We rent and sell lighting for outdoor concerts, fairs and building fronts. We need a weatherproof LED stage par light that crews can hang from truss or put on the ground.

1. Volume is 3,000 a year. The maker is a stage-lighting factory. Its press brake can't hold a folded edge as short as 8 mm.
2. Warm white light, about 3,200 K, at least 4,000 lm out of the front, in a beam no wider than 16 degrees.
3. Runs on 100 to 240 V and draws no more than 170 W. Mains and five-pin DMX come in and go on to the next light. Crews must also be able to set brightness at the light itself.
4. IP65, left out in rain at any aim.
5. Full output in air up to 35 °C without shortening the life of the light source.
6. Hangs from a truss clamp with an M12 bolt, or from an omega bracket with two M8 screws 106 mm apart. The hanger carries ten times the light's weight.
7. A separate point takes a safety cord with an 8 mm snap hook and stops the light after a 300 mm drop.
8. Stands on the ground without loose parts, on slopes up to 10 degrees.
9. Aimed by hand, without tools, through at least 180 degrees when hung. Once locked, it holds against 5 N m. Plugs with their cable bend stick out 100 mm and must clear the hanger at every aim.
10. Takes one or two of our 190 mm colour frames, 1 to 2 mm thick and up to 0.3 kg each. They stay in with the light any way up, and come out with a push of 15 N or less from a gloved finger.
11. To suit our cases and truss spacing: no wider than 320 mm, no taller than 470 mm hung at any aim without cables, and no heavier than 8.5 kg.

---

**What the brief fixes**

I take 7.4 kg as the rated mass, so the hanger's proof load is 10 × 7.4 × 9.81, or about 730 N. The other hard cases are a narrow beam from a powerful source, its heat in a closed box, and one frame that both hangs and stands.

**1. One source behind one large lens**

One LED, rated for 117 W and run at 97 W (53.5 V × 1.81 A), sits behind a lens with 170 mm of working width. The alternative is seven small LEDs. Seven lenses in the same circle are each a third as wide, while each source shrinks only to 1/√7, or 0.38. The beam would be about 13% wider, and I expect 14 degrees from the single lens, so seven would sit on the 16 degree limit.

The lens works at a focus of 125 mm. A plain polycarbonate lens with one curved face would need a radius of 0.586 × 125 = 73 mm, less than its own 85 mm half-width, so it can't be made. Thirty-four Fresnel rings do the job in a 3.5 mm sheet. A 52 mm glass condenser gathers the LED's wide cone first. Shallow cells on the lens front blur the LED's image by about 2.6 degrees.

**2. Heat leaves through the floor, with a fan outside the seals**

Without a fan, 97 W at a 40 K rise and 6 W/m²K needs about 0.40 m² of surface. A smooth drum 228 mm across and 250 mm long has 0.18 m² round its side. Deep fins could make up the rest, but they would breathe differently at every aim.

So the LED sits on a milled seat on the housing's 5 mm floor. Thirteen ribs, 15 mm high, stand behind it under a 92 mm potted fan. At an estimated 8 l/s the air warms by 97 / (0.008 × 1.2 × 1,005) = 10 K. A plate round the fan fills the well, so spent air can't turn back into the intake.

**3. Two dry chambers with a wet space between**

The fan's space is open to rain. Optics lie ahead of it and electronics behind, joined by two sealed passages. Flat silicone gaskets, 2 mm thick, close to 1.6 mm, a 20% squeeze. Cast collars through the gaskets stop the screws there, so the fitter's torque doesn't set the squeeze. A membrane vent lets the chambers breathe as they cool. Drain holes empty the pockets outside the seals.

In the rear chamber a cast partition keeps mains leads from low voltage. A dial on the back sets brightness without a console.

**4. Two yokes, hinged apart from the tilt axis**

One yoke hangs the light but can't stand it up. If both yokes hinged on the tilt studs, slackening the knobs to aim would also let the stand fold. So the small yoke turns on its own swivel heads, 65 mm from the tilt axis, inside the main yoke. Rubber drag washers hold it where it is put. It opens 85 degrees to a stop, which puts the feet 226 mm apart.

The main yoke's legs stand out to clear the head and the swivels, then step in 12 mm at the knobs. Straight legs would make the light 314 mm wide instead of 290 mm and need a much taller block under each knob.

The crossbar's top is 262 mm from the axis. The head sweeps a radius of about 165 mm, and a plug can stand out about 117 mm before it meets the crossbar's lip.

**5. A crossbar stiffened by a lip**

Taken as a simple beam over 253 mm, the bar sees 730 × 253 / 4 = 46 N m. Flat 4 mm plate, 46 mm wide with a 13 mm bolt hole, has a section modulus of 88 mm³ and would reach 525 MPa. S355 steel yields at 355. Plate of 6 mm would come to 233 MPa but weigh half as much again. A lip along one edge, 14 mm deep overall, raises the modulus to about 194 mm³ and gives 238 MPa. It is deeper than the 8 mm that the press brake can't hold, and it stops the folded small yoke.

**6. Tilt lock**

Each wing knob turns an M8 stud into a captive nut. At 2.5 N m the stud pulls 2.5 / (0.2 × 0.008) = 1.56 kN. With rubber at a friction of 0.3 and a mean radius of 11 mm, each side holds about 5 N m.

**7. Colour frames and their latch**

Three lugs on the front cover have two 2.4 mm slots each. The side slots' floors are 191.5 mm apart at the narrow end, so a 190 mm frame has 1.5 mm of play. A wire latch closes the open top. A spring holds it sideways under a cast hook, so the frames push on the hook and not on the spring.

**Making**

- Housing, front cover, back plate, back cover, knob blocks, swivel heads: die-cast A380 aluminium, which gives fins, bosses and lugs in one shot at this volume. It asks for draft. The LED seat and pivot pads carry stock for milling. Screw threads in sealed walls are blind.
- Yokes: S355, laser cut, folded, powder coated. Bend radii are at least the plate's thickness, with reliefs at the ends of the lip.
- Fan plate and lens bracket: laser-cut 5052 aluminium.
- Lens, lens holder, dial, knobs: injection moulded, the knobs over their bolts.
- Window seal and keypad: moulded silicone. Flat gaskets and rubber washers: die cut.
- Latch and its spring: bent and coiled stainless wire. Control board: etched and assembled on FR4.
- Bought: LED, condenser, 4 mm toughened window, fan, 60 V 150 W supply, sockets, caps, vent, screws.

**Assembly**

1. Screw the LED to its seat on thermal grease. Add holder, condenser, O-ring and bracket, then the Fresnel lens.
2. Fit latch, spring and pin to the front cover. Lay in the window with its seal, and screw the cover on from behind.
3. Fit fan plate and fan, passage gaskets and back plate, then supply, terminal block and earth lead.
4. Load the back cover with sockets, controls and board. Wire it and close it over the rear gasket, then fit the vent.
5. Screw on the knob blocks. Join the two yokes at the swivels, lower them over the head, and fit the knobs.

**Check against the brief**

The changes required before release under 3, 7 and 10 are not yet in the model: it names no isolated transceiver, and still has the cord's bar on the back cover and a latch that is swung shut by hand.

1. Volume: met, by die casting. Press brake: not shown. The lip is 14 mm deep, over 8, but the factory must confirm its shortest edge in 4 mm plate, or the lip must grow.
2. Light: to be tested. At 117 W the LED gives 12,200 lm, and with an estimated 41% leaving that would be 5,000 lm. At the 97 W set under 5 it is about 4,150 lm. The beam is estimated at 14 degrees. The LED is specified only as warm white; it must be ordered at about 3,200 K.
3. Power: to be tested. With the LED at 97 W, the driver at 95%, the fan at 2.4 W and the supply at 90%, about 116 W against 170. The supply takes 100 to 240 V. Sockets and local dial: met. The DMX port isn't isolated; the board needs an isolated transceiver before release.
4. IP65: to be tested. Scatter in the castings can take the flat gaskets below 20%. The window seal is squeezed unevenly, harder at the back than at the front. Both squeezes have to be worked out over the castings' tolerances. Unused sockets need their caps.
5. Full output at 35 °C: to be tested. At 117 W the LED's junction would run an estimated 60 K above the air, and stay under 85 °C only up to about 25 °C. So the driver holds the LED at 97 W, for a rise of 60 × 97 / 117 = 50 K, which is right at the limit in air of 35 °C. Above that the control dims the light. The cap leaves about 5,000 × 97 / 117 = 4,150 lm; if tests show less than 4,000 lm, or a junction above 85 °C in air of 35 °C, the heat sink must grow.
6. Hanging: met by calculation, 238 MPa at the bolt hole against 355, and less on an omega bracket; to be proof-loaded. Omega screws may stick out at most 3 mm under the crossbar: the small yoke's bar swings past 3.6 mm below it.
7. Safety cord: missed. The hook goes round a 6 × 7 mm bar cast into the back cover's edge, estimated to bear 9 kN against 5 kN in the drop. The pull also runs, off centre, through the M4 screws of the back cover and back plate. Before release the cord must instead pull on the housing, through a steel eye clear of the yokes. The eye, its screws and a cast pad for them between the fins have to be sized for 5 kN from any aim, then drop-tested.
8. Standing: to be tested. With the mass at the tilt axis it tips at about 16 degrees; an unbalanced aim gives less, and the worst one has to be worked out against the 10 degrees. A truss clamp's bolt holds the small yoke shut, so the clamp must come off first. Aimed straight up from the ground, the light leaves only about 75 mm under its sockets, too little for a 100 mm plug. Both points stay open: the buyer must be asked about them, and if crews need either, the small yoke's notch or the yokes' length must change.
9. Aiming: met. The head turns past 180 degrees and clears the swivels by 2.3 mm, and with the small yoke folded plugs have 117 mm against 100. Lock: to be tested. Dry, it holds about 10 N m over both sides against 5, but wet or settled rubber grips less, and that loss has to be worked out.
10. Frames: missed. They stay in only with the latch shut. The latch needs 3 to 7.5 N plus friction. It is swung shut by hand, so a crew can leave it open and a frame can drop from the truss. Before release it must get a spring that swings it shut and under the hook by itself. That spring has to fit the pocket and push the wire past the hook's sloping back against the sideways spring; its force has to be worked out against the 15 N limit.
11. Size: met, 290 mm wide against 320 and about 427 mm high at the worst aim against 470. Mass: met at the rated 7.4 kg against 8.5; first units to be weighed.

Changing the fan means taking off the back cover and back plate. I accept that to keep the fan outside the seals.

design.py (build123d, millimetres) builds the pieces and their assembly, and ends with product, the parts list, where each made piece names the folder of its shop programs. Its other words: bodies: what moves as one, the first standing still; joins: how the copies of a body hold; joints: a tree, each at 0 in the pose drawn; after: joints that move first; holds_by: the pair that keeps a setting, or hand, or load; stops: copies that meet at the end of a range; springs: their two ends; cables: drawn only; order: each copy with the way it comes from, and how far; show: about six seconds of the product at work; stands: false if it is held, hung or bolted down; mounted: what a wall, door or bench holds; comes_out: pulls right out; carries: the load of its use; yearly: how many are made in a year; spec: the ratings, loads, sizes and flows of such a product; turn: leaves its place by turning. Part 1 of 2:

FILE: design.py
"""Outdoor LED PAR wash light with a double yoke."""
from collections import namedtuple
from math import atan2, copysign, cos, degrees, hypot, radians, remainder, sin, sqrt, tan

from build123d import *


PIVOT_HEIGHT, TILT, SPREAD = 134, 15, 31

# The head's pieces share one origin on the tilt axis: x along that axis, y up, z along the beam.
WALL, DRAFT, FILLET = 3, 2, 0.8
HEAD_R, SEAM_Z, FLANGE_Z = 114, 61, 57
WAIST_R, WAIST_Z = 97.6, -72
REAR_R, REAR_Z, PANEL_Z = 92, -106, -124

# Housing
CUP_R, CUP_Z, HEEL_R, HEEL_Z = 99, 36, 98.3, -18.5
RIM_R, RIM_Z, BORE_R, BORE_DRAFT = 98.5, 108.5, 95.5, 0.85
FLOOR_Z, BASE_Z, WELL_R = -20, -25, 94.3
FIN_COUNT, FIN_PITCH, FIN_ROOT, FIN_TIP = 12, 15.5, 5, 2.8
FIN_KNEE, FIN_END = (108.5, 27), (98, -70.5)
RIB_COUNT, RIB_PITCH, RIB_ROOT, RIB_R, RIB_Z = 13, 8.25, 3, 80, -40
PAD_X, PAD_HALF, PAD_STOCK, PAD_BACK, PAD_FRONT = 101, 20, 0.4, -14, 25
STUD_RELIEF_D, STUD_RELIEF = 12, 2  # room for the stud's tip
VENT_Z, VENT_THREAD, VENT_PITCH, VENT_SEAT_D = 36, 12, 1.5, 20  # vent port M12 x 1.5
KEY_WIDTH, KEY_LENGTH = 7, 2
COVER_SCREW_R, COVER_SCREW_Z = 107, 55
GROOVE_Z, FLANGE_DRAIN_R, FLANGE_DRAIN_ANGLES = 48, 102.2, (81.5, 98.5, 198, 261.5, 278.5, 342)  # a drain in each pocket of the flange's groove
LENS_RIB, LENS_RIB_DRAFT = 6, 0.6
SEAT_D, SEAT_Z, SEAT_STOCK = 52, -18, 0.5
PASSAGE_X, PASSAGE_D, PILLAR_D, PILLAR_SCREW_Y, PILLAR_CORE_D, PILLAR_CORE_Z = 64, 9.5, 17, 12.5, 5.5, -53

# Front cover
BROW_R, BROW_Z, FACE_R, FACE_Z, APERTURE_R = 110.5, 105, 103.5, 118, 90
LIP_Z, NEST_R = 115.5, 99.9
LUG_WIDTH, LUG_R, LUG_TIP_R, LUG_Z = 35, 92, 100, 131
GEL_SPAN, GEL_SLOT, GEL_SLOT_Z, GEL_DRAFT = 191.5, 2.4, (119.8, 125.2), 0.6  # takes the 190 mm (7.5 inch) gel frame, 1 to 2 mm thick
GEL_GUIDE_R, GEL_CREST_R, GEL_CREST, GEL_FLARE = 93.5, 92.2, 0.9, 3.8
WEEP_X, WEEP_Y, WEEP_Z, WEEP_ANGLE = 9, -108.5, 110.5, 21  # under the bottom lug
CHEEK_HALF, POCKET_LEFT, POCKET_RIGHT, POCKET_Y, POCKET_Z, FLAT_Y = 20, 11, 16, 101.8, 106.3, 101.5
HOOK_Z, HOOK_REACH, HOOK_PLAY, HOOK_RAMP = 114.3, 2.2, 0.2, 28
HOOK_STOP_Z, HOOK_LEAD = 112.5, 2.5  # a side stop for the open latch, and a 45 degree lead-in on the hook's back

# Latch
PIN_D, PIN_Y, PIN_Z, PIN_SCREW_X = 2.5, 106, 110.5, -14.5
LATCH_D, LATCH_HALF, LATCH_BEND, LATCH_STEP_Y, LATCH_TIP_Y = 2, 8, 2.5, 96, 88.5
LATCH_SHIFT, LATCH_SWING = 3.1, 151
SPRING_D, SPRING_WIRE, SPRING_COILS, SPRING_FREE = 5.5, 0.5, 3, 8.5
SLEEVE_D, SLEEVE_LENGTH, SLEEVE_FLANGE = 4, 4, 0.5  # guides the spring and stops the latch's sideways move

# Optics
GLASS_D, GLASS_T, GLASS_Z = 196, 4, 110
SEAL_LIP, SEAL_WEB, SEAL_R = 1.9, 2.1, 91
LENS_R, LENS_Z, LENS_T, LENS_WEB, LENS_SCREW_R = 94.5, 102, 3.5, 1.8, 88
RING_PITCH, RING_COUNT, FOCUS, INDEX = 2.5, 34, 125, 1.586
CELL_PITCH, CELL_D, CELL_R = 5, 4.7, 30
LED_D, LED_T, LED_SCREW_Y = 46, 2, 19
CONDENSER_D, CONDENSER_Z, CONDENSER_EDGE, DOME_D = 52, -11, 3, 44
BRACKET_Z, BRACKET_SCREW_R, PLATE_T = -5.6, 38, 1.5

# Rear
FAN_SIZE, FAN_T, FAN_HOLES, FAN_BORE = 92, 20, 82.5, 88  # 92 mm fan frame
GASKET_T, GASKET_GAP, COLLAR_D = 2, 1.6, 6.8  # collars through the gaskets take the screws' pull
DRAIN_D, DRAIN_Z = 4, -99
CHAMBER_R, LAND_R, REAR_SCREW_R, REAR_SCREW_Z = 77.5, 90.4, 83.5, -112
EYE_HALF, EYE_Y, EYE_Z, EYE_CHEEK = 10, 100.5, -117, 4
EYE_BAR, EYE_FLOOR_Y = 6, 81  # the channel under the bar passes an 8 mm snap hook
SUPPLY, SUPPLY_HOLES, SUPPLY_Y, THERMAL_PAD_T = (101.6, 50.8, 25.4), (95.25, 44.45), 14, 0.5  # 4 x 2 inch unit
PLATE_EARTH, COVER_EARTH, EARTH_Z = (49, -49), (28, -60), -110
GROMMET_AT, GROMMET_D, FAN_WIRE_X = (-28, -60), 8, 1.4
PARTITION_Y, PARTITION_T = -15.5, 2  # mains lie on its +x side, all low voltage on the other
TERMINALS, TERMINALS_AT, POLE_PITCH, PORTS = (36, 16, 14), (22, -54), 12, [(x, z) for z in (3, 7, 11) for x in (2.2, -2.2)]
CLIP_AT, CLIP_D, CLIP_WIDTH, CLIP_REACH = (34, -25), 10, 8, 10.5
SOCKET_PITCH, SOCKET_Y, SOCKET_D, SOCKET_HOLES, SOCKET_FLANGE = 34, -32, 24, (19, 24), (26, 31)  # D-size cut-out
SOCKET_BORE, SOCKET_DEPTH, TAG_R, TETHER_T, BOOT_GRIP, BOOT_LENGTH = 19.6, 24, 6, 1, 6, 15
BOARD, BOARD_Y, BOARD_Z, BOARD_HOLES = (116, 64, 1.6), 24, -109, (84, 54)
KEYPAD, KEYPAD_Y, BUTTON_PITCH, SWITCH_HEIGHT, KEY_GAP = (62, 16), 2, 14, 5, 0.6
DISPLAY, DISPLAY_Y, WINDOW, WINDOW_T, DISPLAY_PINS_X = (30, 11), 26, (40, 21), 1, -17.5
PLUG_X, PLUGS = 52, {"dial": -25.5, "DMX": -14.5, "fan": -5.5, "supply": 3, "LED": 12, "thermistor": 21}  # y along one end of the board
DIAL_Y, DIAL_D, DIAL_HEIGHT, DIAL_SCREW_Z, DIAL_SWING = -64, 20, 13, 8, 150
INSERT_D, INSERT_LENGTH, INSERT_Y = 4, 5.7, 9  # an M3 brass insert, heat-set into the dial, takes its set screw

# Yokes and pivots; z is measured up from the tilt axis
YOKE_T, STRAP_T, STRAP_HALF, BAR_HALF, CORNER_R, BEND_R = 4, 3, 16, 23, 9, 4  # the main yoke is the thicker
YOKE_X, YOKE_Z, FOOT_X, JOG_Z, JOG_ANGLE = 128.5, 262, 116.5, 19, 30
SWIVEL_Z, SWIVEL_SCREWS, SMALL_YOKE_Z, TAPER = 65, 12, 188, (98, 155)
LIP_HALF, LIP_CORNER, RELIEF = 99, 3, 4
LIP_DROP = 14  # 8 mm is too short to lie on the brake's die
CLAMP_HOLE = 13  # for the M12 bolt of a truss clamp
OMEGA_THREAD, OMEGA_PITCH, OMEGA_SPAN = 8, 1.25, 106  # the omega bracket is screwed on from above, clear of the small yoke's swing
NOTCH_WIDTH = 22
SWIVEL_D, SWIVEL_T, SWIVEL_SINK_D, PIVOT_HOLE = 30, 3.5, 9.4, 8.8
HUB_D, CORE_D, HUB_ANGLE, HUB_PLAY, OPENING, DRAG_T, DRAG_GAP = 22, 16, 56, 0.4, 85, 2, 1.7
BLOCK_D, BLOCK_T, BLOCK_PLATE, BLOCK_SPAN = 36, 9.8, 5, (-18.5, 24)
BLOCK_SCREW_R, NUT_AF, NUT_T = 12.3, 13, 6.8  # pocket for an ISO 4032 M8 nut
FRICTION_T, FRICTION_GAP, WASHER_T = 2, 1.7, 1.6
WING, WING_T, KNOB_HEIGHT, KNOB_HUB_D, WING_RISE = 45, 17, 27, 15, 10
STUD_D, STUD_PITCH, STUD_LENGTH, STUD_HEAD_Z, STUD_HEAD = 8, 1.25, 35, 17.5, 5.3

SUPPLY_VOLTS, LED_VOLTS, LED_AMPS = 60, 53.5, 1.81  # 97 W, below the LED's rated 117 W, to keep its junction cool enough

PITCH = {2: 0.4, 3: 0.5, 4: 0.7}
CLEAR = {3: 3.4, 4: 4.5, 8: 8.4}
UP = (Align.CENTER, Align.CENTER, Align.MIN)
DOWN = (Align.CENTER, Align.CENTER, Align.MAX)


def ring(radius, count, start=0):
    return [(radius * cos(radians(start + 360 * k / count)), radius * sin(radians(start + 360 * k / count))) for k in range(count)]


def corners(width, height, x=0, y=0):
    return [(x + i * width / 2, y + j * height / 2) for i in (-1, 1) for j in (-1, 1)]


def row(pitch, count):
    return [pitch * (k - (count - 1) / 2) for k in range(count)]


def slope(length, angle=DRAFT):
    return abs(length) * tan(radians(angle))


# Places that follow from the sizes
WEB_Z, INSIDE_Z = WAIST_Z - WALL, PANEL_Z + WALL
PILLAR_Z, LAND_Z = WAIST_Z + GASKET_GAP, REAR_Z + GASKET_GAP
SMALL_YOKE_X = YOKE_X - YOKE_T - DRAG_GAP
KNOB_X, FAN_Z = FOOT_X + WASHER_T, RIB_Z - PLATE_T
JOG_TOP = JOG_Z + (YOKE_X - FOOT_X) / tan(radians(JOG_ANGLE))
FIN_XS, SOCKET_XS, BUTTON_XS = row(FIN_PITCH, FIN_COUNT), row(SOCKET_PITCH, 4), row(BUTTON_PITCH, 4)
COVER_SCREWS, REAR_SCREWS = ring(COVER_SCREW_R, 6, 30), ring(REAR_SCREW_R, 6)
LENS_SCREWS, BRACKET_SCREWS = ring(LENS_SCREW_R, 4, 45), ring(BRACKET_SCREW_R, 3, 90)
LED_SCREWS, BLOCK_SCREWS, PASSAGES = ring(LED_SCREW_Y, 2, 90), ring(BLOCK_SCREW_R, 4, 45), ring(PASSAGE_X, 2)
FAN_SCREWS, PILLAR_SCREWS = corners(FAN_HOLES, FAN_HOLES), corners(2 * PASSAGE_X, 2 * PILLAR_SCREW_Y)
SUPPLY_SCREWS, BOARD_SCREWS = corners(*SUPPLY_HOLES, y=SUPPLY_Y), corners(*BOARD_HOLES, y=BOARD_Y)
SOCKET_EARS = corners(*SOCKET_HOLES)[::3]
SOCKET_SCREWS = [(x + dx, SOCKET_Y + dy) for x in SOCKET_XS for dx, dy in SOCKET_EARS]
SWIVEL_HOLES = ring(SWIVEL_SCREWS / 2, 2, 90)
PIN_SCREW_Y, LATCH_SIDE, LATCH_TOP = PIN_Y + PIN_D / 2 + 2, LATCH_HALF + LATCH_D / 2, PIN_Y - LATCH_BEND + LATCH_D / 2
SPRING_LENGTH = POCKET_RIGHT - SLEEVE_FLANGE - LATCH_SIDE
TERMINAL_SCREWS = [(TERMINALS_AT[0] + x, TERMINALS_AT[1] - 3) for x in row(POLE_PITCH, 2)]
CLIP_SCREW = (CLIP_AT[0] + CLIP_REACH, CLIP_AT[1])
WEEP_WAY = (0, cos(radians(WEEP_ANGLE)), -sin(radians(WEEP_ANGLE)))
WEEPS = [(x, WEEP_Y, WEEP_Z) for x in (-WEEP_X, WEEP_X)]

# Blind tapped holes: mouth, direction, thread, depth of thread; the drill goes three pitches deeper
Tap = namedtuple("Tap", "at way size depth")
LED_TAPS = [Tap((*p, SEAT_Z), (0, 0, -1), 3, 7) for p in LED_SCREWS]
PAD_TAPS = [Tap((s * PAD_X, *p), (-s, 0, 0), 4, 7.5) for s in (-1, 1) for p in BLOCK_SCREWS]
POST_TAPS = ([Tap((*p, BRACKET_Z), (0, 0, -1), 3, 7.5) for p in BRACKET_SCREWS] + [Tap((*p, LENS_Z), (0, 0, -1), 3, 7.5) for p in LENS_SCREWS]
             + [Tap((*p, RIB_Z), (0, 0, 1), 4, 10) for p in FAN_SCREWS] + [Tap((*p, WAIST_Z), (0, 0, 1), 4, 10.5) for p in PILLAR_SCREWS])
FRONT_TAPS = [Tap((*p, SEAM_Z), (0, 0, 1), 4, 11.5) for p in COVER_SCREWS]
PLATE_TAPS = ([Tap((*p, REAR_Z), (0, 0, 1), 4, 11.5) for p in REAR_SCREWS] + [Tap((*p, WEB_Z), (0, 0, 1), 3, 6.5) for p in SUPPLY_SCREWS]
              + [Tap((*p, WEB_Z), (0, 0, 1), 3, 7.5) for p in (*TERMINAL_SCREWS, CLIP_SCREW)] + [Tap((*PLATE_EARTH, WEB_Z), (0, 0, 1), 4, 8.5)])
BACK_TAPS = ([Tap((*p, BOARD_Z), (0, 0, -1), 3, 7.5) for p in BOARD_SCREWS] + [Tap((*p, PANEL_Z), (0, 0, 1), 3, 7.5) for p in SOCKET_SCREWS]
             + [Tap((*COVER_EARTH, EARTH_Z), (0, 0, -1), 4, 8.5)])


def tapped(taps):
    with BuildPart(mode=Mode.PRIVATE) as drills:
        for at, way, size, depth in taps:
            core, drilled = (size - PITCH[size]) / 2, depth + 3 * PITCH[size]
            with BuildSketch(Plane(at, z_dir=way) * Rot(90, 0, 0)):
                Polygon((0, 0), (size / 2, 0), (size / 2, depth), (core, depth), (core, drilled), (0, drilled + 0.6 * core), align=None)
            revolve(axis=Axis(at, way))
    add(drills.part, mode=Mode.SUBTRACT)


def bosses(places, tip_d, root_z, tip_z, draft=DRAFT, mode=Mode.ADD, foot=0):
    """Drafted round bosses, with a fillet at their foot; subtracted, they are cored holes."""
    root_r, under = tip_d / 2 + slope(tip_z - root_z, draft), root_z - copysign(0.2, tip_z - root_z)
    root = [(root_r, root_z, foot), (root_r + foot + 0.1, root_z), (root_r + foot + 0.1, under), (0, under)] if foot else [(root_r, root_z), (0, root_z)]
    boss = turned((0, tip_z), (tip_d / 2, tip_z), *root, mode=Mode.PRIVATE)
    with Locations(*places):
        add(boss, mode=mode)


def profile(*points):
    """A face from corners (x, y), or (x, y, fillet)."""
    with BuildSketch(mode=Mode.PRIVATE) as face:
        Polygon(*[p[:2] for p in points], align=None)
        for x, y, radius in [p for p in points if len(p) == 3]:
            fillet(face.vertices().sort_by_distance((x, y))[0], radius)
    return face.sketch


def turned(*points, mode=Mode.ADD):
    """A body of revolution about z from corners (r, z), or (r, z, fillet)."""
    return revolve(Plane.XZ * profile(*points), Axis.Z, mode=mode)


def holes(places, diameter):
    with Locations(*places):
        Circle(diameter / 2, mode=Mode.SUBTRACT)


def flange_drains():
    """They empty the flange's pockets when the light points up"""
    with BuildPart() as drains:
        bosses([ring(FLANGE_DRAIN_R, 1, angle)[0] for angle in FLANGE_DRAIN_ANGLES], DRAIN_D, CUP_Z, GROOVE_Z + 4.5, 1)
    return drains.part

def housing_casting():
    floor_r = BORE_R - slope(RIM_Z - FLOOR_Z, BORE_DRAFT)
    with BuildPart() as fins:
        turned((90, BASE_Z), (90, FIN_END[1]), (*FIN_END, 2.5), (*FIN_KNEE, 20), (HEAD_R - 0.4, FLANGE_Z), (HEAD_R - 0.4, FLANGE_Z + 1), (90, FLANGE_Z + 1))
        with BuildSketch(Plane.XZ):
            with Locations(*[(x, 0) for x in FIN_XS]):
                Polygon((-FIN_TIP / 2, WAIST_Z), (FIN_TIP / 2, WAIST_Z), (FIN_ROOT / 2, SEAM_Z), (-FIN_ROOT / 2, SEAM_Z), align=None)
        extrude(amount=HEAD_R + 1, both=True, mode=Mode.INTERSECT)
        crests = [e for e in fins.edges() if e.geom_type not in (GeomType.LINE, GeomType.CIRCLE) and hypot(e.center().X, e.center().Y) > WELL_R]
        fillet([e for e in crests if abs(e.center().X) < 4 * FIN_PITCH], FILLET)  # the outer fins' crests are slanted flats
        with BuildSketch(Plane.YZ.offset(FIN_XS[-1])):  # fills the narrow root of the outer fins
            heel = sqrt(HEEL_R ** 2 - (FIN_XS[-1] - FIN_ROOT) ** 2)
            Polygon((heel - 12, BASE_Z), (heel, HEEL_Z), (heel + 2, CUP_Z + 10), (heel - 12, CUP_Z + 10), align=None)
            mirror(about=Plane.YZ)
        root = extrude(amount=-FIN_ROOT - 1)
        mirror(root, about=Plane.YZ)
    with BuildPart() as groove:  # cores out the flange between its screws
        turned((RIM_R + 0.7, SEAM_Z), (RIM_R + 1, GROOVE_Z, FILLET), (RIM_R + 2.6, GROOVE_Z), (HEAD_R - 4, SEAM_Z - 3), (HEAD_R - 3.8, SEAM_Z))
        with BuildSketch(Plane.XY.offset(SEAM_Z)):
            with PolarLocations(COVER_SCREW_R, len(COVER_SCREWS), 30):
                Rectangle(24, 12)
        extrude(amount=GROOVE_Z - SEAM_Z - 1, taper=-DRAFT, mode=Mode.SUBTRACT)
    with BuildPart() as flanks:
        turned((90, HEEL_Z), (90, WAIST_Z), (WAIST_R, WAIST_Z), (HEEL_R, HEEL_Z))
        Box(2 * FIN_XS[-1], 2 * HEAD_R, 2 * HEAD_R, mode=Mode.SUBTRACT)
    with BuildPart() as pads:
        top = PAD_X + PAD_STOCK
        with BuildSketch(Plane.XZ):
            Polygon((90, FLANGE_Z), (90, BASE_Z), (WELL_R, BASE_Z), (top, PAD_BACK), (top + slope(FLANGE_Z - PAD_BACK, 0.5), FLANGE_Z), align=None)
        extrude(amount=PAD_HALF + 2, both=True)
        with BuildSketch(Plane.YZ):
            Polygon((-PAD_HALF - 1, FLANGE_Z), (1 - PAD_HALF, BASE_Z), (PAD_HALF - 1, BASE_Z), (PAD_HALF + 1, FLANGE_Z), align=None)
        extrude(amount=HEAD_R, mode=Mode.INTERSECT)
        mirror(about=Plane.YZ)
    with BuildPart() as ribs:  # heat sink under the fan
        turned((0, BASE_Z + 1), (0, RIB_Z), (RIB_R, RIB_Z), (RIB_R + 5, BASE_Z + 1))
        with BuildSketch(Plane.XZ) as comb:
            with Locations(*[(x, BASE_Z) for x in row(RIB_PITCH, RIB_COUNT)]):
                Trapezoid(RIB_ROOT, BASE_Z - RIB_Z, 90 - DRAFT, rotation=180, align=(Align.CENTER, Align.MIN))
                Rectangle(RIB_PITCH - 1, 1, align=(Align.CENTER, Align.MIN))
            fillet([v for v in comb.vertices() if abs(v.Y - BASE_Z) < 0.01 and abs(remainder(v.X, RIB_PITCH)) < RIB_ROOT], FILLET)
        extrude(amount=HEAD_R, both=True, mode=Mode.INTERSECT)
    with BuildPart() as chamber:  # four ribs run up its wall and carry the lens
        turned((0, FLOOR_Z), (floor_r, FLOOR_Z, 2.5), (BORE_R, RIM_Z), (0, RIM_Z))
        with BuildSketch(Plane.XY.offset(LENS_Z)):
            with PolarLocations(LENS_SCREW_R + 5, len(LENS_SCREWS), 45):
                SlotCenterToCenter(10, LENS_RIB)
        extrude(amount=BASE_Z - LENS_Z, taper=-LENS_RIB_DRAFT, mode=Mode.SUBTRACT)
    with BuildPart() as casting:
        turned((0, BASE_Z), (WELL_R - 1.5, BASE_Z), (HEEL_R, HEEL_Z), (CUP_R, CUP_Z + 7, 22), (HEAD_R - 0.1, FLANGE_Z), (HEAD_R, SEAM_Z),
               (RIM_R + 0.7, SEAM_Z), (RIM_R, RIM_Z), (0, RIM_Z))
        add([fins.part, flanks.part, pads.part])
        add(chamber.part, mode=Mode.SUBTRACT)
        turned((0, BASE_Z), (0, WAIST_Z), (WELL_R + slope(BASE_Z - WAIST_Z, 1), WAIST_Z), (WELL_R, BASE_Z), mode=Mode.SUBTRACT)
        add(groove.part, mode=Mode.SUBTRACT)
        add(flange_drains(), mode=Mode.SUBTRACT)
        add(ribs.part)
        bosses(COVER_SCREWS, 8.2, FLANGE_Z - 20, COVER_SCREW_Z, 1, Mode.SUBTRACT)
        with BuildSketch(Plane.XY.offset(SEAM_Z)):  # keys that locate the front cover
            with Locations(*ring(HEAD_R - 1.8, 2)):
                Rectangle(WALL, KEY_WIDTH)
        extrude(amount=KEY_LENGTH, taper=5)
        bosses([(0, 0)], SEAT_D - 0.4, FLOOR_Z, SEAT_Z + SEAT_STOCK, 4)
        bosses(BRACKET_SCREWS, 6.5, FLOOR_Z, BRACKET_Z, foot=FILLET)
        bosses([(s * (PAD_X - 8.8), y) for s in (-1, 1) for _, y in BLOCK_SCREWS[::2]], 6.5, FLOOR_Z, BLOCK_SCREW_R + 1, 1)
        bosses(LED_SCREWS, 6.5, BASE_Z, BASE_Z - 5)
        bosses(FAN_SCREWS, 8, BASE_Z, RIB_Z)
        bosses(PASSAGES, PILLAR_D, BASE_Z, PILLAR_Z, 1.5, foot=FILLET)
        bosses(PILLAR_SCREWS, 12, BASE_Z, PILLAR_Z, 1, foot=FILLET)
        bosses(PILLAR_SCREWS, COLLAR_D, PILLAR_Z, WAIST_Z)
        bosses(PASSAGES, PASSAGE_D, FLOOR_Z, PILLAR_Z, 1.5, Mode.SUBTRACT)
        bosses(PILLAR_SCREWS, PILLAR_CORE_D, FLOOR_Z, PILLAR_CORE_Z, 1.5, Mode.SUBTRACT)
        for places, z in ((PILLAR_SCREWS, WAIST_Z), (FAN_SCREWS, RIB_Z)):  # cored for the drill
            bosses(places, 2.4, z, z + 12, 0.8, Mode.SUBTRACT)
    return casting.part

def make_housing():
    with BuildPart() as housing:
        add(housing_casting())
        with Locations((0, 0, SEAT_Z)):
            Cylinder(SEAT_D / 2 + 1, 2 * SEAT_STOCK, align=UP, mode=Mode.SUBTRACT)
        with Locations(*[(s * (PAD_X + 2), 0, PAD_FRONT) for s in (-1, 1)]):
            Box(4, 3 * PAD_HALF, PAD_FRONT - PAD_BACK + 10, align=DOWN, mode=Mode.SUBTRACT)
        with Locations(*[Plane((s * PAD_X, 0, 0), z_dir=(s, 0, 0)) for s in (-1, 1)]):
            Cylinder(STUD_RELIEF_D / 2, STUD_RELIEF, align=DOWN, mode=Mode.SUBTRACT)
        with Locations(Plane((-PAD_X, 0, VENT_Z), z_dir=(-1, 0, 0))):
            Cylinder(VENT_SEAT_D / 2, HEAD_R - PAD_X, align=UP, mode=Mode.SUBTRACT)
            Cylinder(VENT_THREAD / 2, 10, align=DOWN, mode=Mode.SUBTRACT)
        with Locations(*[(*p, COVER_SCREW_Z) for p in COVER_SCREWS]):
            Cylinder(CLEAR[4] / 2, SEAM_Z - COVER_SCREW_Z, align=UP, mode=Mode.SUBTRACT)
        tapped(LED_TAPS + PAD_TAPS + POST_TAPS)
    return housing.part


def gel_slots():
    """Two slots in each lug: narrow at the floor, to steer the frame, and flared at the mouth, to catch it.
    They open out toward the top, and in the bottom lug toward +x."""
    reach, floor, mouth, crest = LUG_WIDTH / 2 + 1, GEL_SPAN / 2, LUG_R - 2, sum(GEL_SLOT_Z) / 2
    a, b, c, d = [z + side * GEL_SLOT / 2 for z in GEL_SLOT_Z for side in (-1, 1)]
    section = profile((mouth - 4, a), (floor, a, 0.5), (floor, b, 0.5), (GEL_GUIDE_R, b), (GEL_CREST_R, crest - GEL_CREST / 2), (GEL_CREST_R, crest + GEL_CREST / 2),
                      (GEL_GUIDE_R, c), (floor, c, 0.5), (floor, d, 0.5), (GEL_GUIDE_R, d), (mouth, d + GEL_FLARE), (mouth - 4, d + GEL_FLARE))
    with BuildPart() as slots:
        with BuildSketch(Plane((0, -reach, 0), x_dir=(-1, 0, 0), z_dir=(0, 1, 0))):
            add(section)
        left = extrude(amount=2 * reach, taper=-GEL_DRAFT)
        add(mirror(left, about=Plane.YZ).rotate(Axis.Z, -90))
    return slots.part


def latch_pocket():
    """Room for the latch's eyes and spring, behind the hook. A step in its left wall keeps the open latch in line with the hook's lead-in."""
    with BuildPart() as pocket:
        with BuildSketch(Plane.ZX.offset(POCKET_Y)):
            Polygon((POCKET_Z, -POCKET_LEFT), (HOOK_STOP_Z, -POCKET_LEFT), (HOOK_STOP_Z, -LATCH_SIDE), (HOOK_Z, -LATCH_SIDE), (HOOK_Z, POCKET_RIGHT), (POCKET_Z, POCKET_RIGHT), align=None)
        extrude(amount=HEAD_R - POCKET_Y, taper=-DRAFT)
        with BuildSketch(Plane.ZX.offset(LATCH_TOP)):  # pushes the wire aside as it is swung shut
            Polygon((PIN_Z, -LATCH_SIDE), (HOOK_Z, -LATCH_SIDE), (HOOK_Z + HOOK_LEAD, HOOK_LEAD - LATCH_SIDE), (PIN_Z, HOOK_LEAD - LATCH_SIDE), align=None)
        extrude(amount=HEAD_R - LATCH_TOP, taper=-DRAFT)
    return pocket.part


def front_cover_casting():
    with BuildPart() as lugs:
        turned((LUG_R - 0.5, FACE_Z - 1), (NEST_R + 2, FACE_Z - 1), (BROW_R - 1, BROW_Z + 1), (LUG_TIP_R, LUG_Z, 2), (LUG_R, LUG_Z))
        with BuildSketch(Plane.XY.offset(BROW_Z)):
            for angle in (0, 180, 270):
                with PolarLocations(LUG_TIP_R, 1, angle):
                    Rectangle(40, LUG_WIDTH + 1)
        extrude(amount=LUG_Z - BROW_Z + 1, taper=DRAFT, mode=Mode.INTERSECT)
    with BuildPart() as latch_seat:
        turned((NEST_R + 0.4, POCKET_Z - 4), (BROW_R - 1, POCKET_Z - 4), (BROW_R - 1, BROW_Z), (NEST_R + 0.2, LIP_Z - 2))
        with BuildSketch(Plane.XZ.offset(-FLAT_Y + 15)):
            with Locations((0, LIP_Z)):
                Trapezoid(100, LIP_Z - POCKET_Z + 4, 85, rotation=180, align=(Align.CENTER, Align.MIN))
        extrude(amount=-30, mode=Mode.INTERSECT)
    with BuildPart() as cheeks:
        turned((NEST_R + 1, BROW_Z), (BROW_R, BROW_Z), (BROW_R - 0.4, PIN_Z + 3), (FACE_R + 3.5, FACE_Z), (NEST_R + 1, FACE_Z))
        with BuildSketch(Plane.XZ):
            with Locations((0, BROW_Z)):
                Trapezoid(2 * CHEEK_HALF + 0.4, FACE_Z - BROW_Z, 90 - DRAFT, align=(Align.CENTER, Align.MIN))
        extrude(amount=-HEAD_R, mode=Mode.INTERSECT)
    with BuildPart() as casting:
        turned((HEAD_R - 4, SEAM_Z), (HEAD_R, SEAM_Z), (BROW_R, BROW_Z), (FACE_R, FACE_Z, 1), (APERTURE_R + 0.3, FACE_Z), (APERTURE_R, LIP_Z),
               (NEST_R, LIP_Z, 0.5), (NEST_R + 0.3, GLASS_Z), (BROW_R - WALL, BROW_Z - 1, 3))
        add([lugs.part, latch_seat.part])
        add(gel_slots(), mode=Mode.SUBTRACT)
        with BuildPart(mode=Mode.PRIVATE) as posts:
            bosses(COVER_SCREWS, 8, GLASS_Z + 1, SEAM_Z, 1)
            turned((0, SEAM_Z), (HEAD_R - 1, SEAM_Z), (BROW_R - 1, BROW_Z), (FACE_R - 1, FACE_Z), (0, FACE_Z), mode=Mode.INTERSECT)
        add(posts.part)
        with BuildSketch(Plane.XY.offset(BROW_Z)):
            with Locations((0, FLAT_Y)):
                Rectangle(HEAD_R, 20, align=(Align.CENTER, Align.MIN))
        extrude(amount=FACE_Z - BROW_Z + 1, taper=-DRAFT, mode=Mode.SUBTRACT)
        add(cheeks.part)
        add(latch_pocket(), mode=Mode.SUBTRACT)
        with BuildSketch(Plane.XY.offset(HOOK_Z)):  # leaves the hook over the latch's left leg: flat beneath, a lead-in above
            under, nose = LATCH_TOP + HOOK_PLAY, HOOK_REACH - LATCH_SIDE
            Polygon((-LATCH_SIDE, FLAT_Y - 0.1), (POCKET_RIGHT + 0.5, FLAT_Y - 0.1), (POCKET_RIGHT + 0.5, HEAD_R), (nose - slope(HEAD_R - under - 1, HOOK_RAMP), HEAD_R),
                    (nose, under + 1), (nose, under), (-LATCH_SIDE, under), align=None)
        extrude(amount=FACE_Z - HOOK_Z + 1, taper=-DRAFT, mode=Mode.SUBTRACT)
        with BuildSketch(Plane.XY.offset(SEAM_Z)):
            with Locations(*ring(HEAD_R - 1.8, 2)):
                Rectangle(2 * WALL, KEY_WIDTH + 0.6)
        extrude(amount=KEY_LENGTH + 0.3, taper=5, mode=Mode.SUBTRACT)
    return casting.part


def make_front_cover():
    with BuildPart() as cover:
        add(front_cover_casting())
        with Locations((0, PIN_Y, PIN_Z)):
            Cylinder(PIN_D / 2 + 0.05, 2 * CHEEK_HALF + 2, rotation=(0, 90, 0), mode=Mode.SUBTRACT)
        with Locations((PIN_SCREW_X, PIN_Y, PIN_Z)):
            Cylinder(1, 5, rotation=(-90, 0, 0), align=UP, mode=Mode.SUBTRACT)
        with Locations(*[Plane(at, z_dir=WEEP_WAY) for at in WEEPS]):  # they drain the hollow behind the seam at its front end
            Cylinder(DRAIN_D / 2, 9, align=UP, mode=Mode.SUBTRACT)
        tapped(FRONT_TAPS)
    return cover.part


def cable_ramp():
    """The ramp in the back plate's rim, ahead of the safety eye."""
    with BuildPart() as ramp:
        with BuildSketch(Plane.YZ):
            Polygon((WAIST_R - 2.5, WAIST_Z), (WAIST_R + 1, WAIST_Z), (WAIST_R + 1, WAIST_Z - 8), align=None)
        extrude(amount=EYE_HALF, both=True)
    return ramp.part


def back_plate_casting():
    groove_z = LAND_Z + WALL
    with BuildPart() as casting:
        turned((0, WEB_Z), (CHAMBER_R - 1, WEB_Z, 1.5), (CHAMBER_R, LAND_Z), (LAND_R, LAND_Z), (LAND_R + 0.1, REAR_Z), (REAR_R, REAR_Z), (WAIST_R, WAIST_Z - WALL),
               (WAIST_R, WAIST_Z), (WAIST_R - 4, WAIST_Z), (REAR_R - 2.5, groove_z, 1.5), (CHAMBER_R + WALL, groove_z, 1.5), (CHAMBER_R + WALL - 1, WAIST_Z, 3), (0, WAIST_Z))
        bosses(REAR_SCREWS, 8.5, groove_z, LAND_Z + 15)
        bosses(REAR_SCREWS, COLLAR_D, LAND_Z, REAR_Z)
        bosses(SUPPLY_SCREWS, 7, WAIST_Z, WEB_Z + 10.5, foot=FILLET)
        bosses([*TERMINAL_SCREWS, CLIP_SCREW], 7, WAIST_Z, WEB_Z + 11.5, foot=FILLET)
        bosses([PLATE_EARTH], 8.5, WAIST_Z, WEB_Z + 13.5, foot=FILLET)
        with BuildSketch(Plane.XY.offset(LAND_Z + 0.5)):
            with Locations((0, PARTITION_Y)):
                Rectangle(PARTITION_T, CHAMBER_R + PARTITION_Y + 0.5, align=(Align.CENTER, Align.MAX))
        extrude(amount=WEB_Z - LAND_Z, taper=-1.5)
        bosses(PASSAGES, PASSAGE_D, WEB_Z, WAIST_Z, 3, Mode.SUBTRACT)
        bosses(PILLAR_SCREWS, CLEAR[4], WEB_Z, WAIST_Z, 3, Mode.SUBTRACT)
        bosses([GROMMET_AT], GROMMET_D, WEB_Z, WAIST_Z, 3, Mode.SUBTRACT)
        add(cable_ramp(), mode=Mode.SUBTRACT)
        Box(2 * WAIST_R - 0.2, 2 * WAIST_R - 0.2, 3 * HEAD_R, mode=Mode.INTERSECT)  # flats where the gates are trimmed off
    return casting.part


def make_back_plate():
    with BuildPart() as plate:
        add(back_plate_casting())
        with Locations((0, -REAR_R, DRAIN_Z)):  # drains the groove when the light points up
            Cylinder(DRAIN_D / 2, 9, rotation=(90, 0, 0), mode=Mode.SUBTRACT)
        tapped(PLATE_TAPS)
    return plate.part


def eye_ramp(inset, half):
    """All that lies above the sloping floor of the channel under the safety eye, or above a slope so far inside it."""
    with BuildPart() as ramp:
        with BuildSketch(Plane.YZ):
            Polygon((EYE_FLOOR_Y - inset, PANEL_Z), (HEAD_R, PANEL_Z), (HEAD_R, REAR_Z), (REAR_R - 0.5 - inset, REAR_Z), align=None)
        extrude(amount=half, both=True)
    return ramp.part


def eye_window():
    """The hook comes up here, between the cheeks and ahead of the bar."""
    with BuildPart() as window:
        with BuildSketch(Plane.XY.offset(EYE_Z)):
            with Locations((0, EYE_Y - EYE_BAR - 1.5)):
                Rectangle(2 * (EYE_HALF - EYE_CHEEK), 20, align=(Align.CENTER, Align.MIN))
        extrude(amount=REAR_Z - EYE_Z, taper=-DRAFT)
    return window.part

def back_cover_casting():
    with BuildPart() as eye:
        with BuildSketch(Plane.YZ):
            Polygon((REAR_R - 9, PANEL_Z), (EYE_Y - 1, PANEL_Z), (EYE_Y, EYE_Z), (REAR_R - 1, REAR_Z), (REAR_R - 9, REAR_Z), align=None)
        extrude(amount=EYE_HALF + 1, both=True)
        with BuildSketch(Plane.XY.offset(REAR_Z)):
            Rectangle(2 * EYE_HALF + 1, 3 * REAR_R)
        extrude(amount=PANEL_Z - REAR_Z, taper=DRAFT, mode=Mode.INTERSECT)
        add(eye_window(), mode=Mode.SUBTRACT)
    with BuildPart() as channel:
        with BuildSketch(Plane.XY.offset(PANEL_Z)):
            with Locations((0, EYE_Y - EYE_BAR)):
                RectangleRounded(2 * (EYE_HALF - EYE_CHEEK), 20, 1.2, align=(Align.CENTER, Align.MAX))
        extrude(amount=REAR_Z - PANEL_Z, taper=DRAFT)
        add(eye_ramp(0, EYE_HALF), mode=Mode.INTERSECT)
    with BuildPart() as room:
        turned((0, INSIDE_Z), (REAR_R - 6.2, INSIDE_Z, 2), (REAR_R - 5.3, REAR_Z), (0, REAR_Z))
        bosses(REAR_SCREWS, 12, INSIDE_Z, REAR_Z, 1.5, Mode.SUBTRACT)
        with BuildSketch(Plane.XY.offset(REAR_Z)):  # the wall follows the channel
            with Locations((0, REAR_R)):
                Rectangle(2 * EYE_HALF - 2, 40)
        root = extrude(amount=PANEL_Z - REAR_Z, taper=-3, mode=Mode.PRIVATE)
        add(root & eye_ramp(5.5, 2 * EYE_HALF), mode=Mode.SUBTRACT)
    with BuildPart() as casting:
        turned((0, PANEL_Z), (REAR_R - 3.2, PANEL_Z, 4), (REAR_R, REAR_Z), (0, REAR_Z))
        add(eye.part)
        add([room.part, channel.part], mode=Mode.SUBTRACT)
        bosses(REAR_SCREWS, 7.6, PANEL_Z, REAR_SCREW_Z, 1.5, Mode.SUBTRACT)
        bosses(REAR_SCREWS, CLEAR[4], REAR_SCREW_Z, REAR_Z, DRAFT, Mode.SUBTRACT)
        bosses(BOARD_SCREWS, 6.5, INSIDE_Z, BOARD_Z, foot=FILLET)
        bosses([COVER_EARTH], 8.5, INSIDE_Z, EARTH_Z, foot=FILLET)
        bosses(SOCKET_SCREWS, 6.5, INSIDE_Z, PANEL_Z + 11.5)
        bosses([(x, SOCKET_Y) for x in SOCKET_XS], SOCKET_D, REAR_Z, PANEL_Z, 1, Mode.SUBTRACT)
        bosses([(0, DIAL_Y)], 9.2, INSIDE_Z, PANEL_Z, 3, Mode.SUBTRACT)
        with BuildSketch(Plane.XY.offset(PANEL_Z)):
            with Locations((0, KEYPAD_Y)):
                SlotOverall(*KEYPAD)
            with Locations((0, DISPLAY_Y)):
                RectangleRounded(*DISPLAY, 2)
        extrude(amount=WALL, taper=-3, mode=Mode.SUBTRACT)
        with BuildSketch(Plane.XY.offset(PANEL_Z)):
            with Locations((0, DISPLAY_Y)):
                RectangleRounded(WINDOW[0] + 0.8, WINDOW[1] + 0.8, 3.4)
        extrude(amount=WINDOW_T, taper=5, mode=Mode.SUBTRACT)
    return casting.part


def make_back_cover():
    with BuildPart() as cover:
        add(back_cover_casting())
        tapped(BACK_TAPS)
    return cover.part


def strap(outer, radii):
    """The section of a bent strap, from the corners of its outer face and their outer radii, and the same for its inner face."""
    with BuildLine(Plane.XZ) as edge:
        for points, rounds in ((outer[0], radii[0]), (outer[1], radii[1])):
            FilletPolyline(*points, *[(-x, z) for x, z in points[::-1]], radius=rounds + rounds[::-1])
        for s in (-1, 1):
            Line((s * outer[0][0][0], outer[0][0][1]), (s * outer[1][0][0], outer[1][0][1]))
    return Face(Wire(edge.edges()))


def leg_outline(start, top):
    """A leg seen from the side: round at its pivot, and wider toward the crossbar."""
    side = [(STRAP_HALF, 0), (STRAP_HALF, start + TAPER[0]), (BAR_HALF, start + TAPER[1]), (BAR_HALF, top)]
    with BuildSketch(Plane.YZ) as outline:
        Polygon(*side, *[(-y, z) for y, z in side[::-1]], align=None)
        Circle(STRAP_HALF)
    return outline.sketch


def make_main_yoke():
    t, shift = YOKE_T, YOKE_T * tan(radians(JOG_ANGLE / 2))
    outer = [(FOOT_X, -STRAP_HALF), (FOOT_X, JOG_Z), (YOKE_X, JOG_TOP), (YOKE_X, YOKE_Z)]
    inner = [(FOOT_X - t, -STRAP_HALF), (FOOT_X - t, JOG_Z + shift), (YOKE_X - t, JOG_TOP + shift), (YOKE_X - t, YOKE_Z - t)]
    lip_y = BEND_R - BAR_HALF
    with BuildPart() as yoke:
        extrude(strap((outer, inner), ([BEND_R, BEND_R + t, CORNER_R + t], [BEND_R + t, BEND_R, CORNER_R])), BAR_HALF, both=True)
        extrude(leg_outline(SWIVEL_Z, YOKE_Z), YOKE_X + 1, both=True, mode=Mode.INTERSECT)
        with BuildSketch(Plane.XY.offset(YOKE_Z)):
            with Locations((0, lip_y)):
                Rectangle(2 * (LIP_HALF + RELIEF), 10, align=(Align.CENTER, Align.MAX))
            with Locations(*[(s * (LIP_HALF + RELIEF / 2), lip_y) for s in (-1, 1)]):
                Circle(RELIEF / 2)
            Circle(CLAMP_HOLE / 2)
            with Locations(*ring(OMEGA_SPAN / 2, 2)):
                Circle(OMEGA_THREAD / 2)
        extrude(amount=-t, mode=Mode.SUBTRACT)
        with BuildSketch(Plane.YZ):  # the lip stiffens the crossbar and stops the folded small yoke
            with Locations((lip_y, YOKE_Z - t - BEND_R)):
                Circle(BEND_R + t)
                Circle(BEND_R, mode=Mode.SUBTRACT)
                Rectangle(10, 10, align=(Align.MAX, Align.MIN), mode=Mode.INTERSECT)
            with Locations((-BAR_HALF, YOKE_Z - t - BEND_R)):
                Rectangle(t, LIP_DROP - t - BEND_R, align=Align.MAX)
        extrude(amount=LIP_HALF, both=True)
        fillet(yoke.edges().filter_by(Axis.Y).filter_by_position(Axis.Y, -BAR_HALF - t, -BAR_HALF).group_by(Axis.Z)[0], LIP_CORNER)
        Cylinder(PIVOT_HOLE / 2, 2 * YOKE_X, rotation=(0, 90, 0), mode=Mode.SUBTRACT)
        with Locations(*[Plane((s * YOKE_X, 0, SWIVEL_Z + z), z_dir=(s, 0, 0)) for s in (-1, 1) for _, z in SWIVEL_HOLES]):
            CounterSinkHole(CLEAR[4] / 2, SWIVEL_SINK_D / 2, t, 90)
    return yoke.part


def sector(radius, start, end):
    """A slice of a disc between two angles, counted from +y toward -x."""
    with BuildSketch() as slice_:
        with BuildLine():
            arc = CenterArc((0, 0), radius, 90 + start, end - start)
            Polyline(arc @ 1, (0, 0), arc @ 0)
        make_face()
    return slice_.sketch


def swivel_hole():
    """Its two teeth meet the wings of the hub when the yoke is open"""
    with BuildSketch() as hole:
        Circle(CORE_D / 2 + HUB_PLAY)
        for turn in (0, 180):
            add(sector(HUB_D / 2 + HUB_PLAY, turn - HUB_ANGLE / 2 - 3, turn + HUB_ANGLE / 2 + OPENING))
    return hole.sketch


def bar_notch():
    """A clamp's M12 bolt goes in through it with the yokes folded; its head then keeps the small yoke shut while the light hangs."""
    with BuildSketch() as notch:
        Circle(NOTCH_WIDTH / 2)
        Rectangle(NOTCH_WIDTH, BAR_HALF, align=(Align.CENTER, Align.MIN))
        with Locations((0, BAR_HALF)):
            Rectangle(2 * NOTCH_WIDTH, 10, align=(Align.CENTER, Align.MIN))
        fillet([v for v in notch.vertices() if abs(v.Y - BAR_HALF) < 0.01 and abs(v.X) < NOTCH_WIDTH - 1], 5)
    return notch.sketch


def make_small_yoke():
    t = STRAP_T
    outer = [(SMALL_YOKE_X, -STRAP_HALF), (SMALL_YOKE_X, SMALL_YOKE_Z)]
    inner = [(SMALL_YOKE_X - t, -STRAP_HALF), (SMALL_YOKE_X - t, SMALL_YOKE_Z - t)]
    with BuildPart() as yoke:
        extrude(strap((outer, inner), ([CORNER_R + t], [CORNER_R])), BAR_HALF, both=True)
        extrude(leg_outline(0, SMALL_YOKE_Z), YOKE_X, both=True, mode=Mode.INTERSECT)
        extrude(Plane.YZ * swivel_hole(), YOKE_X, both=True, mode=Mode.SUBTRACT)
        extrude(Pos(0, 0, SMALL_YOKE_Z) * bar_notch(), t, dir=(0, 0, -1), mode=Mode.SUBTRACT)
    return yoke.part

def swivel_head_casting():
    """The small yoke turns on the hub's two wings. z = 0 is the face that it runs on."""
    with BuildPart() as casting:
        turned((0, -SWIVEL_T), (SWIVEL_D / 2 - 0.2, -SWIVEL_T, 1), (SWIVEL_D / 2, 0), (0, 0))
        with BuildSketch():
            Circle(CORE_D / 2)
            for turn in (0, 180):
                add(sector(HUB_D / 2, turn - HUB_ANGLE / 2, turn + HUB_ANGLE / 2))
        extrude(amount=STRAP_T + DRAG_GAP, taper=1.5)
    return casting.part


def make_swivel_head():
    with BuildPart() as head:
        add(swivel_head_casting())
        with Locations(*SWIVEL_HOLES):
            Hole(2)
    return head.part


def make_knob_block():
    with BuildPart() as block:
        with BuildSketch():
            with Locations((0, sum(BLOCK_SPAN) / 2)):
                RectangleRounded(BLOCK_D + 1, BLOCK_SPAN[1] - BLOCK_SPAN[0], 3)
        extrude(amount=BLOCK_PLATE, taper=3)
        bosses([(0, 0)], BLOCK_D - 0.6, BLOCK_PLATE, BLOCK_T, 3)
        with BuildSketch():
            RegularPolygon(NUT_AF / 2 + 0.4, 6, major_radius=False)
        extrude(amount=NUT_T + 0.2, taper=DRAFT, mode=Mode.SUBTRACT)
        bosses([(0, 0)], CLEAR[8], NUT_T, BLOCK_T, 3, Mode.SUBTRACT)
        bosses(ring(BLOCK_SCREW_R + 0.7, 4), 5.5, 0, BLOCK_T - WALL, 3, Mode.SUBTRACT)
        bosses(BLOCK_SCREWS, CLEAR[4], 0, BLOCK_T - 2.4, DRAFT, Mode.SUBTRACT)
        bosses(BLOCK_SCREWS, CLEAR[4], BLOCK_T, BLOCK_T - 2.4, 45, Mode.SUBTRACT)
    return block.part


def make_knob_bolt():
    with BuildPart() as bolt:
        with BuildSketch():
            RegularPolygon(NUT_AF / 2, 6, major_radius=False)
        extrude(amount=STUD_HEAD)
        Cylinder(STUD_D / 2, STUD_LENGTH, align=DOWN)
    return bolt.part


def wing_underside():
    """All that lies under the knob's sloping underside."""
    with BuildPart() as under:
        turned((0, -30), (50, -30), (50, WING_RISE + 1), (WING / 2 + 1.5, WING_RISE + 1), (KNOB_HUB_D / 2, 0), (0, 0))
    return under.part


def wing_pockets():
    with BuildPart() as pockets:
        for start, half, depth in ((KNOB_HUB_D / 2 + 0.2, 5.2, STUD_HEAD_Z - 2.5), (KNOB_HUB_D / 2 + 2, 4.6, KNOB_HEIGHT - WALL)):
            with BuildSketch():
                Polygon((start, -half), (WING / 2 - 5, -1.1), (WING / 2 - 5, 1.1), (start, half), align=None)
            extrude(amount=depth, taper=0.7)
        mirror(about=Plane.YZ)
    return pockets.part


def make_wing_knob():
    with BuildPart() as knob:
        for z, less in ((0, -0.2), (KNOB_HEIGHT, 0.3)):
            with BuildSketch(Plane.XY.offset(z)) as eye:
                with BuildLine():
                    for s in (-1, 1):
                        ThreePointArc((less - WING / 2, 0), (0, s * (WING_T / 2 - less)), (WING / 2 - less, 0))
                make_face()
                fillet(eye.vertices(), 0.8)
        loft(ruled=True)
        chamfer(knob.faces().sort_by(Axis.Z)[-1].edges(), 0.4)
        add([wing_underside(), wing_pockets(), Pos(0, 0, STUD_HEAD_Z) * make_knob_bolt()], mode=Mode.SUBTRACT)
    return knob.part


def flat_ring(outer_d, inner_d, thickness, screws=(), screw_d=0):
    with BuildPart() as flat:
        with BuildSketch():
            Circle(outer_d / 2)
            holes([(0, 0)], inner_d)
            if screws:
                holes(screws, screw_d)
        extrude(amount=thickness)
    return flat.part


def make_friction_washer():
    return flat_ring(2 * STRAP_HALF, CLEAR[8], FRICTION_T)


def make_drag_washer():
    return flat_ring(SWIVEL_D, HUB_D + 0.4, DRAG_T)


def make_rear_gasket():
    return flat_ring(2 * LAND_R - 1, 2 * CHAMBER_R - 2, GASKET_T, REAR_SCREWS, COLLAR_D + 0.4)


def make_lens_bracket():
    return flat_ring(2 * BRACKET_SCREW_R + 12, DOME_D + 1.5, PLATE_T, BRACKET_SCREWS, CLEAR[3])


def make_passage_gasket():
    with BuildPart() as gasket:
        with BuildSketch():
            SlotOverall(2 * PILLAR_SCREW_Y + 14, PILLAR_D + 1, rotation=90)
            holes([(0, 0)], PASSAGE_D)
            holes(ring(PILLAR_SCREW_Y, 2, 90), COLLAR_D + 0.4)
        extrude(amount=GASKET_T)
    return gasket.part


def make_thermal_pad():
    with BuildPart() as pad:
        with BuildSketch():
            RectangleRounded(SUPPLY[0] + 5, SUPPLY[1] + 5, 3)
            holes(corners(*SUPPLY_HOLES), CLEAR[3])
        extrude(amount=THERMAL_PAD_T)
    return pad.part


def make_display_window():
    with BuildPart() as window:
        with BuildSketch():
            RectangleRounded(*WINDOW, 3)
        extrude(amount=WINDOW_T)
    return window.part


def make_fan_plate():
    """Roofs the ribs and shuts the well out to its wall, so that spent air can't turn back into the fan"""
    with BuildPart() as plate:
        with BuildSketch():
            Circle(WELL_R - 0.5)
            holes([(0, 0)], FAN_BORE)
            holes(FAN_SCREWS, CLEAR[4])
            holes(PASSAGES, PILLAR_D + 3)
            with Locations(*PASSAGES):
                SlotCenterToCenter(2 * PILLAR_SCREW_Y, 14.5, rotation=90, mode=Mode.SUBTRACT)
        extrude(amount=PLATE_T)
    return plate.part


def make_window_seal():
    edge, top = GLASS_D / 2, GLASS_T + SEAL_LIP
    with BuildPart() as seal:
        turned((SEAL_R, -SEAL_LIP), (edge + SEAL_WEB, -SEAL_LIP, 0.5), (edge + SEAL_WEB, top, 0.5), (SEAL_R, top),
               (SEAL_R, GLASS_T), (edge, GLASS_T), (edge, 0), (SEAL_R, 0))
    return seal.part


def make_fresnel_lens():
    """Each ring's facet turns the ray from the focus parallel to the axis."""
    root, rings = LENS_T - LENS_WEB, []
    for k in range(RING_COUNT):
        ray = atan2((k + 0.5) * RING_PITCH, FOCUS)
        depth = max(RING_PITCH * sin(ray) / (INDEX - cos(ray)), 0.1)
        rings += [(k * RING_PITCH + bool(k) * slope(depth, 3), root - depth), ((k + 1) * RING_PITCH, root)]
    with BuildPart() as lens:
        turned(*rings, (RING_COUNT * RING_PITCH + 1, 0), (LENS_R - 0.1, 0), (LENS_R, LENS_T), (0, LENS_T))
        bosses(LENS_SCREWS, CLEAR[3], 0, LENS_T, 1, Mode.SUBTRACT)
        field = RING_COUNT * RING_PITCH
        count, rim = round(2.4 * field / CELL_PITCH) | 1, sqrt(CELL_R ** 2 - CELL_D ** 2 / 4)
        cells = [p.position for p in HexLocations(CELL_PITCH / 2, count, count) if p.position.length < field - 1]
        with Locations(*[p + (0, 0, LENS_T - rim) for p in cells if all((p - screw).length > CELL_PITCH + 1 for screw in LENS_SCREWS)]):  # flat under the screws' heads
            Sphere(CELL_R, 90 - degrees(0.49 * CELL_PITCH / CELL_R), 90, align=None)
    return lens.part


def make_lens_holder():
    """Stands round the LED's seat, and carries the condenser on its ledge"""
    bore, top = CONDENSER_D / 2 + 0.3, BRACKET_Z - 0.5
    with BuildPart() as holder:
        turned((bore + 0.1, FLOOR_Z), (bore + 2.5, FLOOR_Z), (bore + 2.1, top), (bore + 0.1, top), (bore, CONDENSER_Z), (bore - 2.7, CONDENSER_Z),
               (bore - 2.8, CONDENSER_Z - 2), (bore - 0.1, CONDENSER_Z - 2, 0.8))
        with BuildSketch(Plane.YZ):  # gaps for the wires
            with Locations((0, FLOOR_Z)):
                Trapezoid(16, 6.5, 85, align=(Align.CENTER, Align.MIN))
        extrude(amount=CONDENSER_D, both=True, mode=Mode.SUBTRACT)
    return holder.part


def make_keypad():
    """Buttons into the panel like a grommet, on silicone sealant; z = 0 is the panel's outer face."""
    with BuildPart() as keypad:
        for z, height, more in ((-WALL - 1.5, 1.5, 3), (-WALL, WALL, 0.6), (0, 1.5, 5)):
            with BuildSketch(Plane.XY.offset(z)):
                SlotOverall(KEYPAD[0] + more, KEYPAD[1] + more)
            extrude(amount=height)
        with BuildSketch(Plane.XY.offset(0.7)):
            SlotOverall(KEYPAD[0] - 3, KEYPAD[1] - 3)
        extrude(amount=-WALL - 3, mode=Mode.SUBTRACT)
        bosses([(x, 0) for x in BUTTON_XS], 7, 1.5, 3, 10)
        bosses([(x, 0) for x in BUTTON_XS], 5, 0.7, PANEL_Z - BOARD_Z + SWITCH_HEIGHT + KEY_GAP)
    return keypad.part


def d_shaft(diameter):
    with BuildSketch() as section:
        Circle(diameter / 2)
        with Locations((0, diameter / 4)):
            Rectangle(diameter, diameter, align=(Align.CENTER, Align.MIN), mode=Mode.SUBTRACT)
    return section.sketch


def insert_hole():
    return Pos(0, 2, DIAL_SCREW_Z) * Rot(-90, 0, 0) * make_rod(INSERT_D, 3 * DIAL_D)


def make_dial():
    with BuildPart() as dial:
        r = DIAL_D / 2
        turned((r - 2, 0), (r, 0), (r - 0.5, DIAL_HEIGHT, 1.5), (0, DIAL_HEIGHT), (0, 4), (4.5, 4), (4.7, DIAL_HEIGHT - 2, 0.5), (r - 2.4, DIAL_HEIGHT - 2, 0.5))
        with BuildSketch(Plane.XY.offset(DIAL_HEIGHT - 2)):
            Rectangle(2 * INSERT_D + 0.4, r - 1.8, align=(Align.CENTER, Align.MIN))
        extrude(amount=6 - DIAL_HEIGHT, taper=1)
        bosses(ring(r + 0.6, 12, 75), 2.2, DIAL_HEIGHT, 2, 2.5, Mode.SUBTRACT)
        bosses([(0, 0)], 6.15, 4, DIAL_HEIGHT - 2, 0.6, Mode.SUBTRACT)  # for a 6 mm D shaft
        add(insert_hole(), mode=Mode.SUBTRACT)
    return dial.part


def make_board():
    with BuildPart() as board:
        with BuildSketch():
            RectangleRounded(*BOARD[:2], 3)
            holes(corners(*BOARD_HOLES), 3.2)
        extrude(amount=BOARD[2])
    return board.part


def latch_path():
    """An eye on the pin, a step round the gel frame, across, and back. The origin is on the pin."""
    front, step = FACE_Z + LATCH_D / 2 - PIN_Z, LATCH_STEP_Y - PIN_Y
    side = [(-LATCH_BEND, 0), (-LATCH_BEND, front), (step, front), (step, LUG_Z - PIN_Z), (LATCH_TIP_Y - PIN_Y, LUG_Z - PIN_Z)]
    with BuildLine() as path:
        FilletPolyline(*[(-LATCH_HALF, *p) for p in side], *[(LATCH_HALF, *p) for p in side[::-1]], radius=LATCH_BEND)
        for x in (-LATCH_HALF, LATCH_HALF):
            ThreePointArc((x, -LATCH_BEND, 0), (x, LATCH_BEND, 0), (x, LATCH_BEND * sin(radians(10)), LATCH_BEND * cos(radians(10))))
    return Wire(path.edges())


def make_latch():
    path = latch_path()
    with BuildPart() as latch:
        with BuildSketch(Plane(path @ 0, z_dir=path % 0)):
            Circle(LATCH_D / 2)
        sweep(path=path)
    return latch.part


def make_latch_spring():
    """Pushes the latch along its pin, under the cover's hook."""
    return flat_ring(SPRING_D, SPRING_D - 2 * SPRING_WIRE, SPRING_LENGTH)
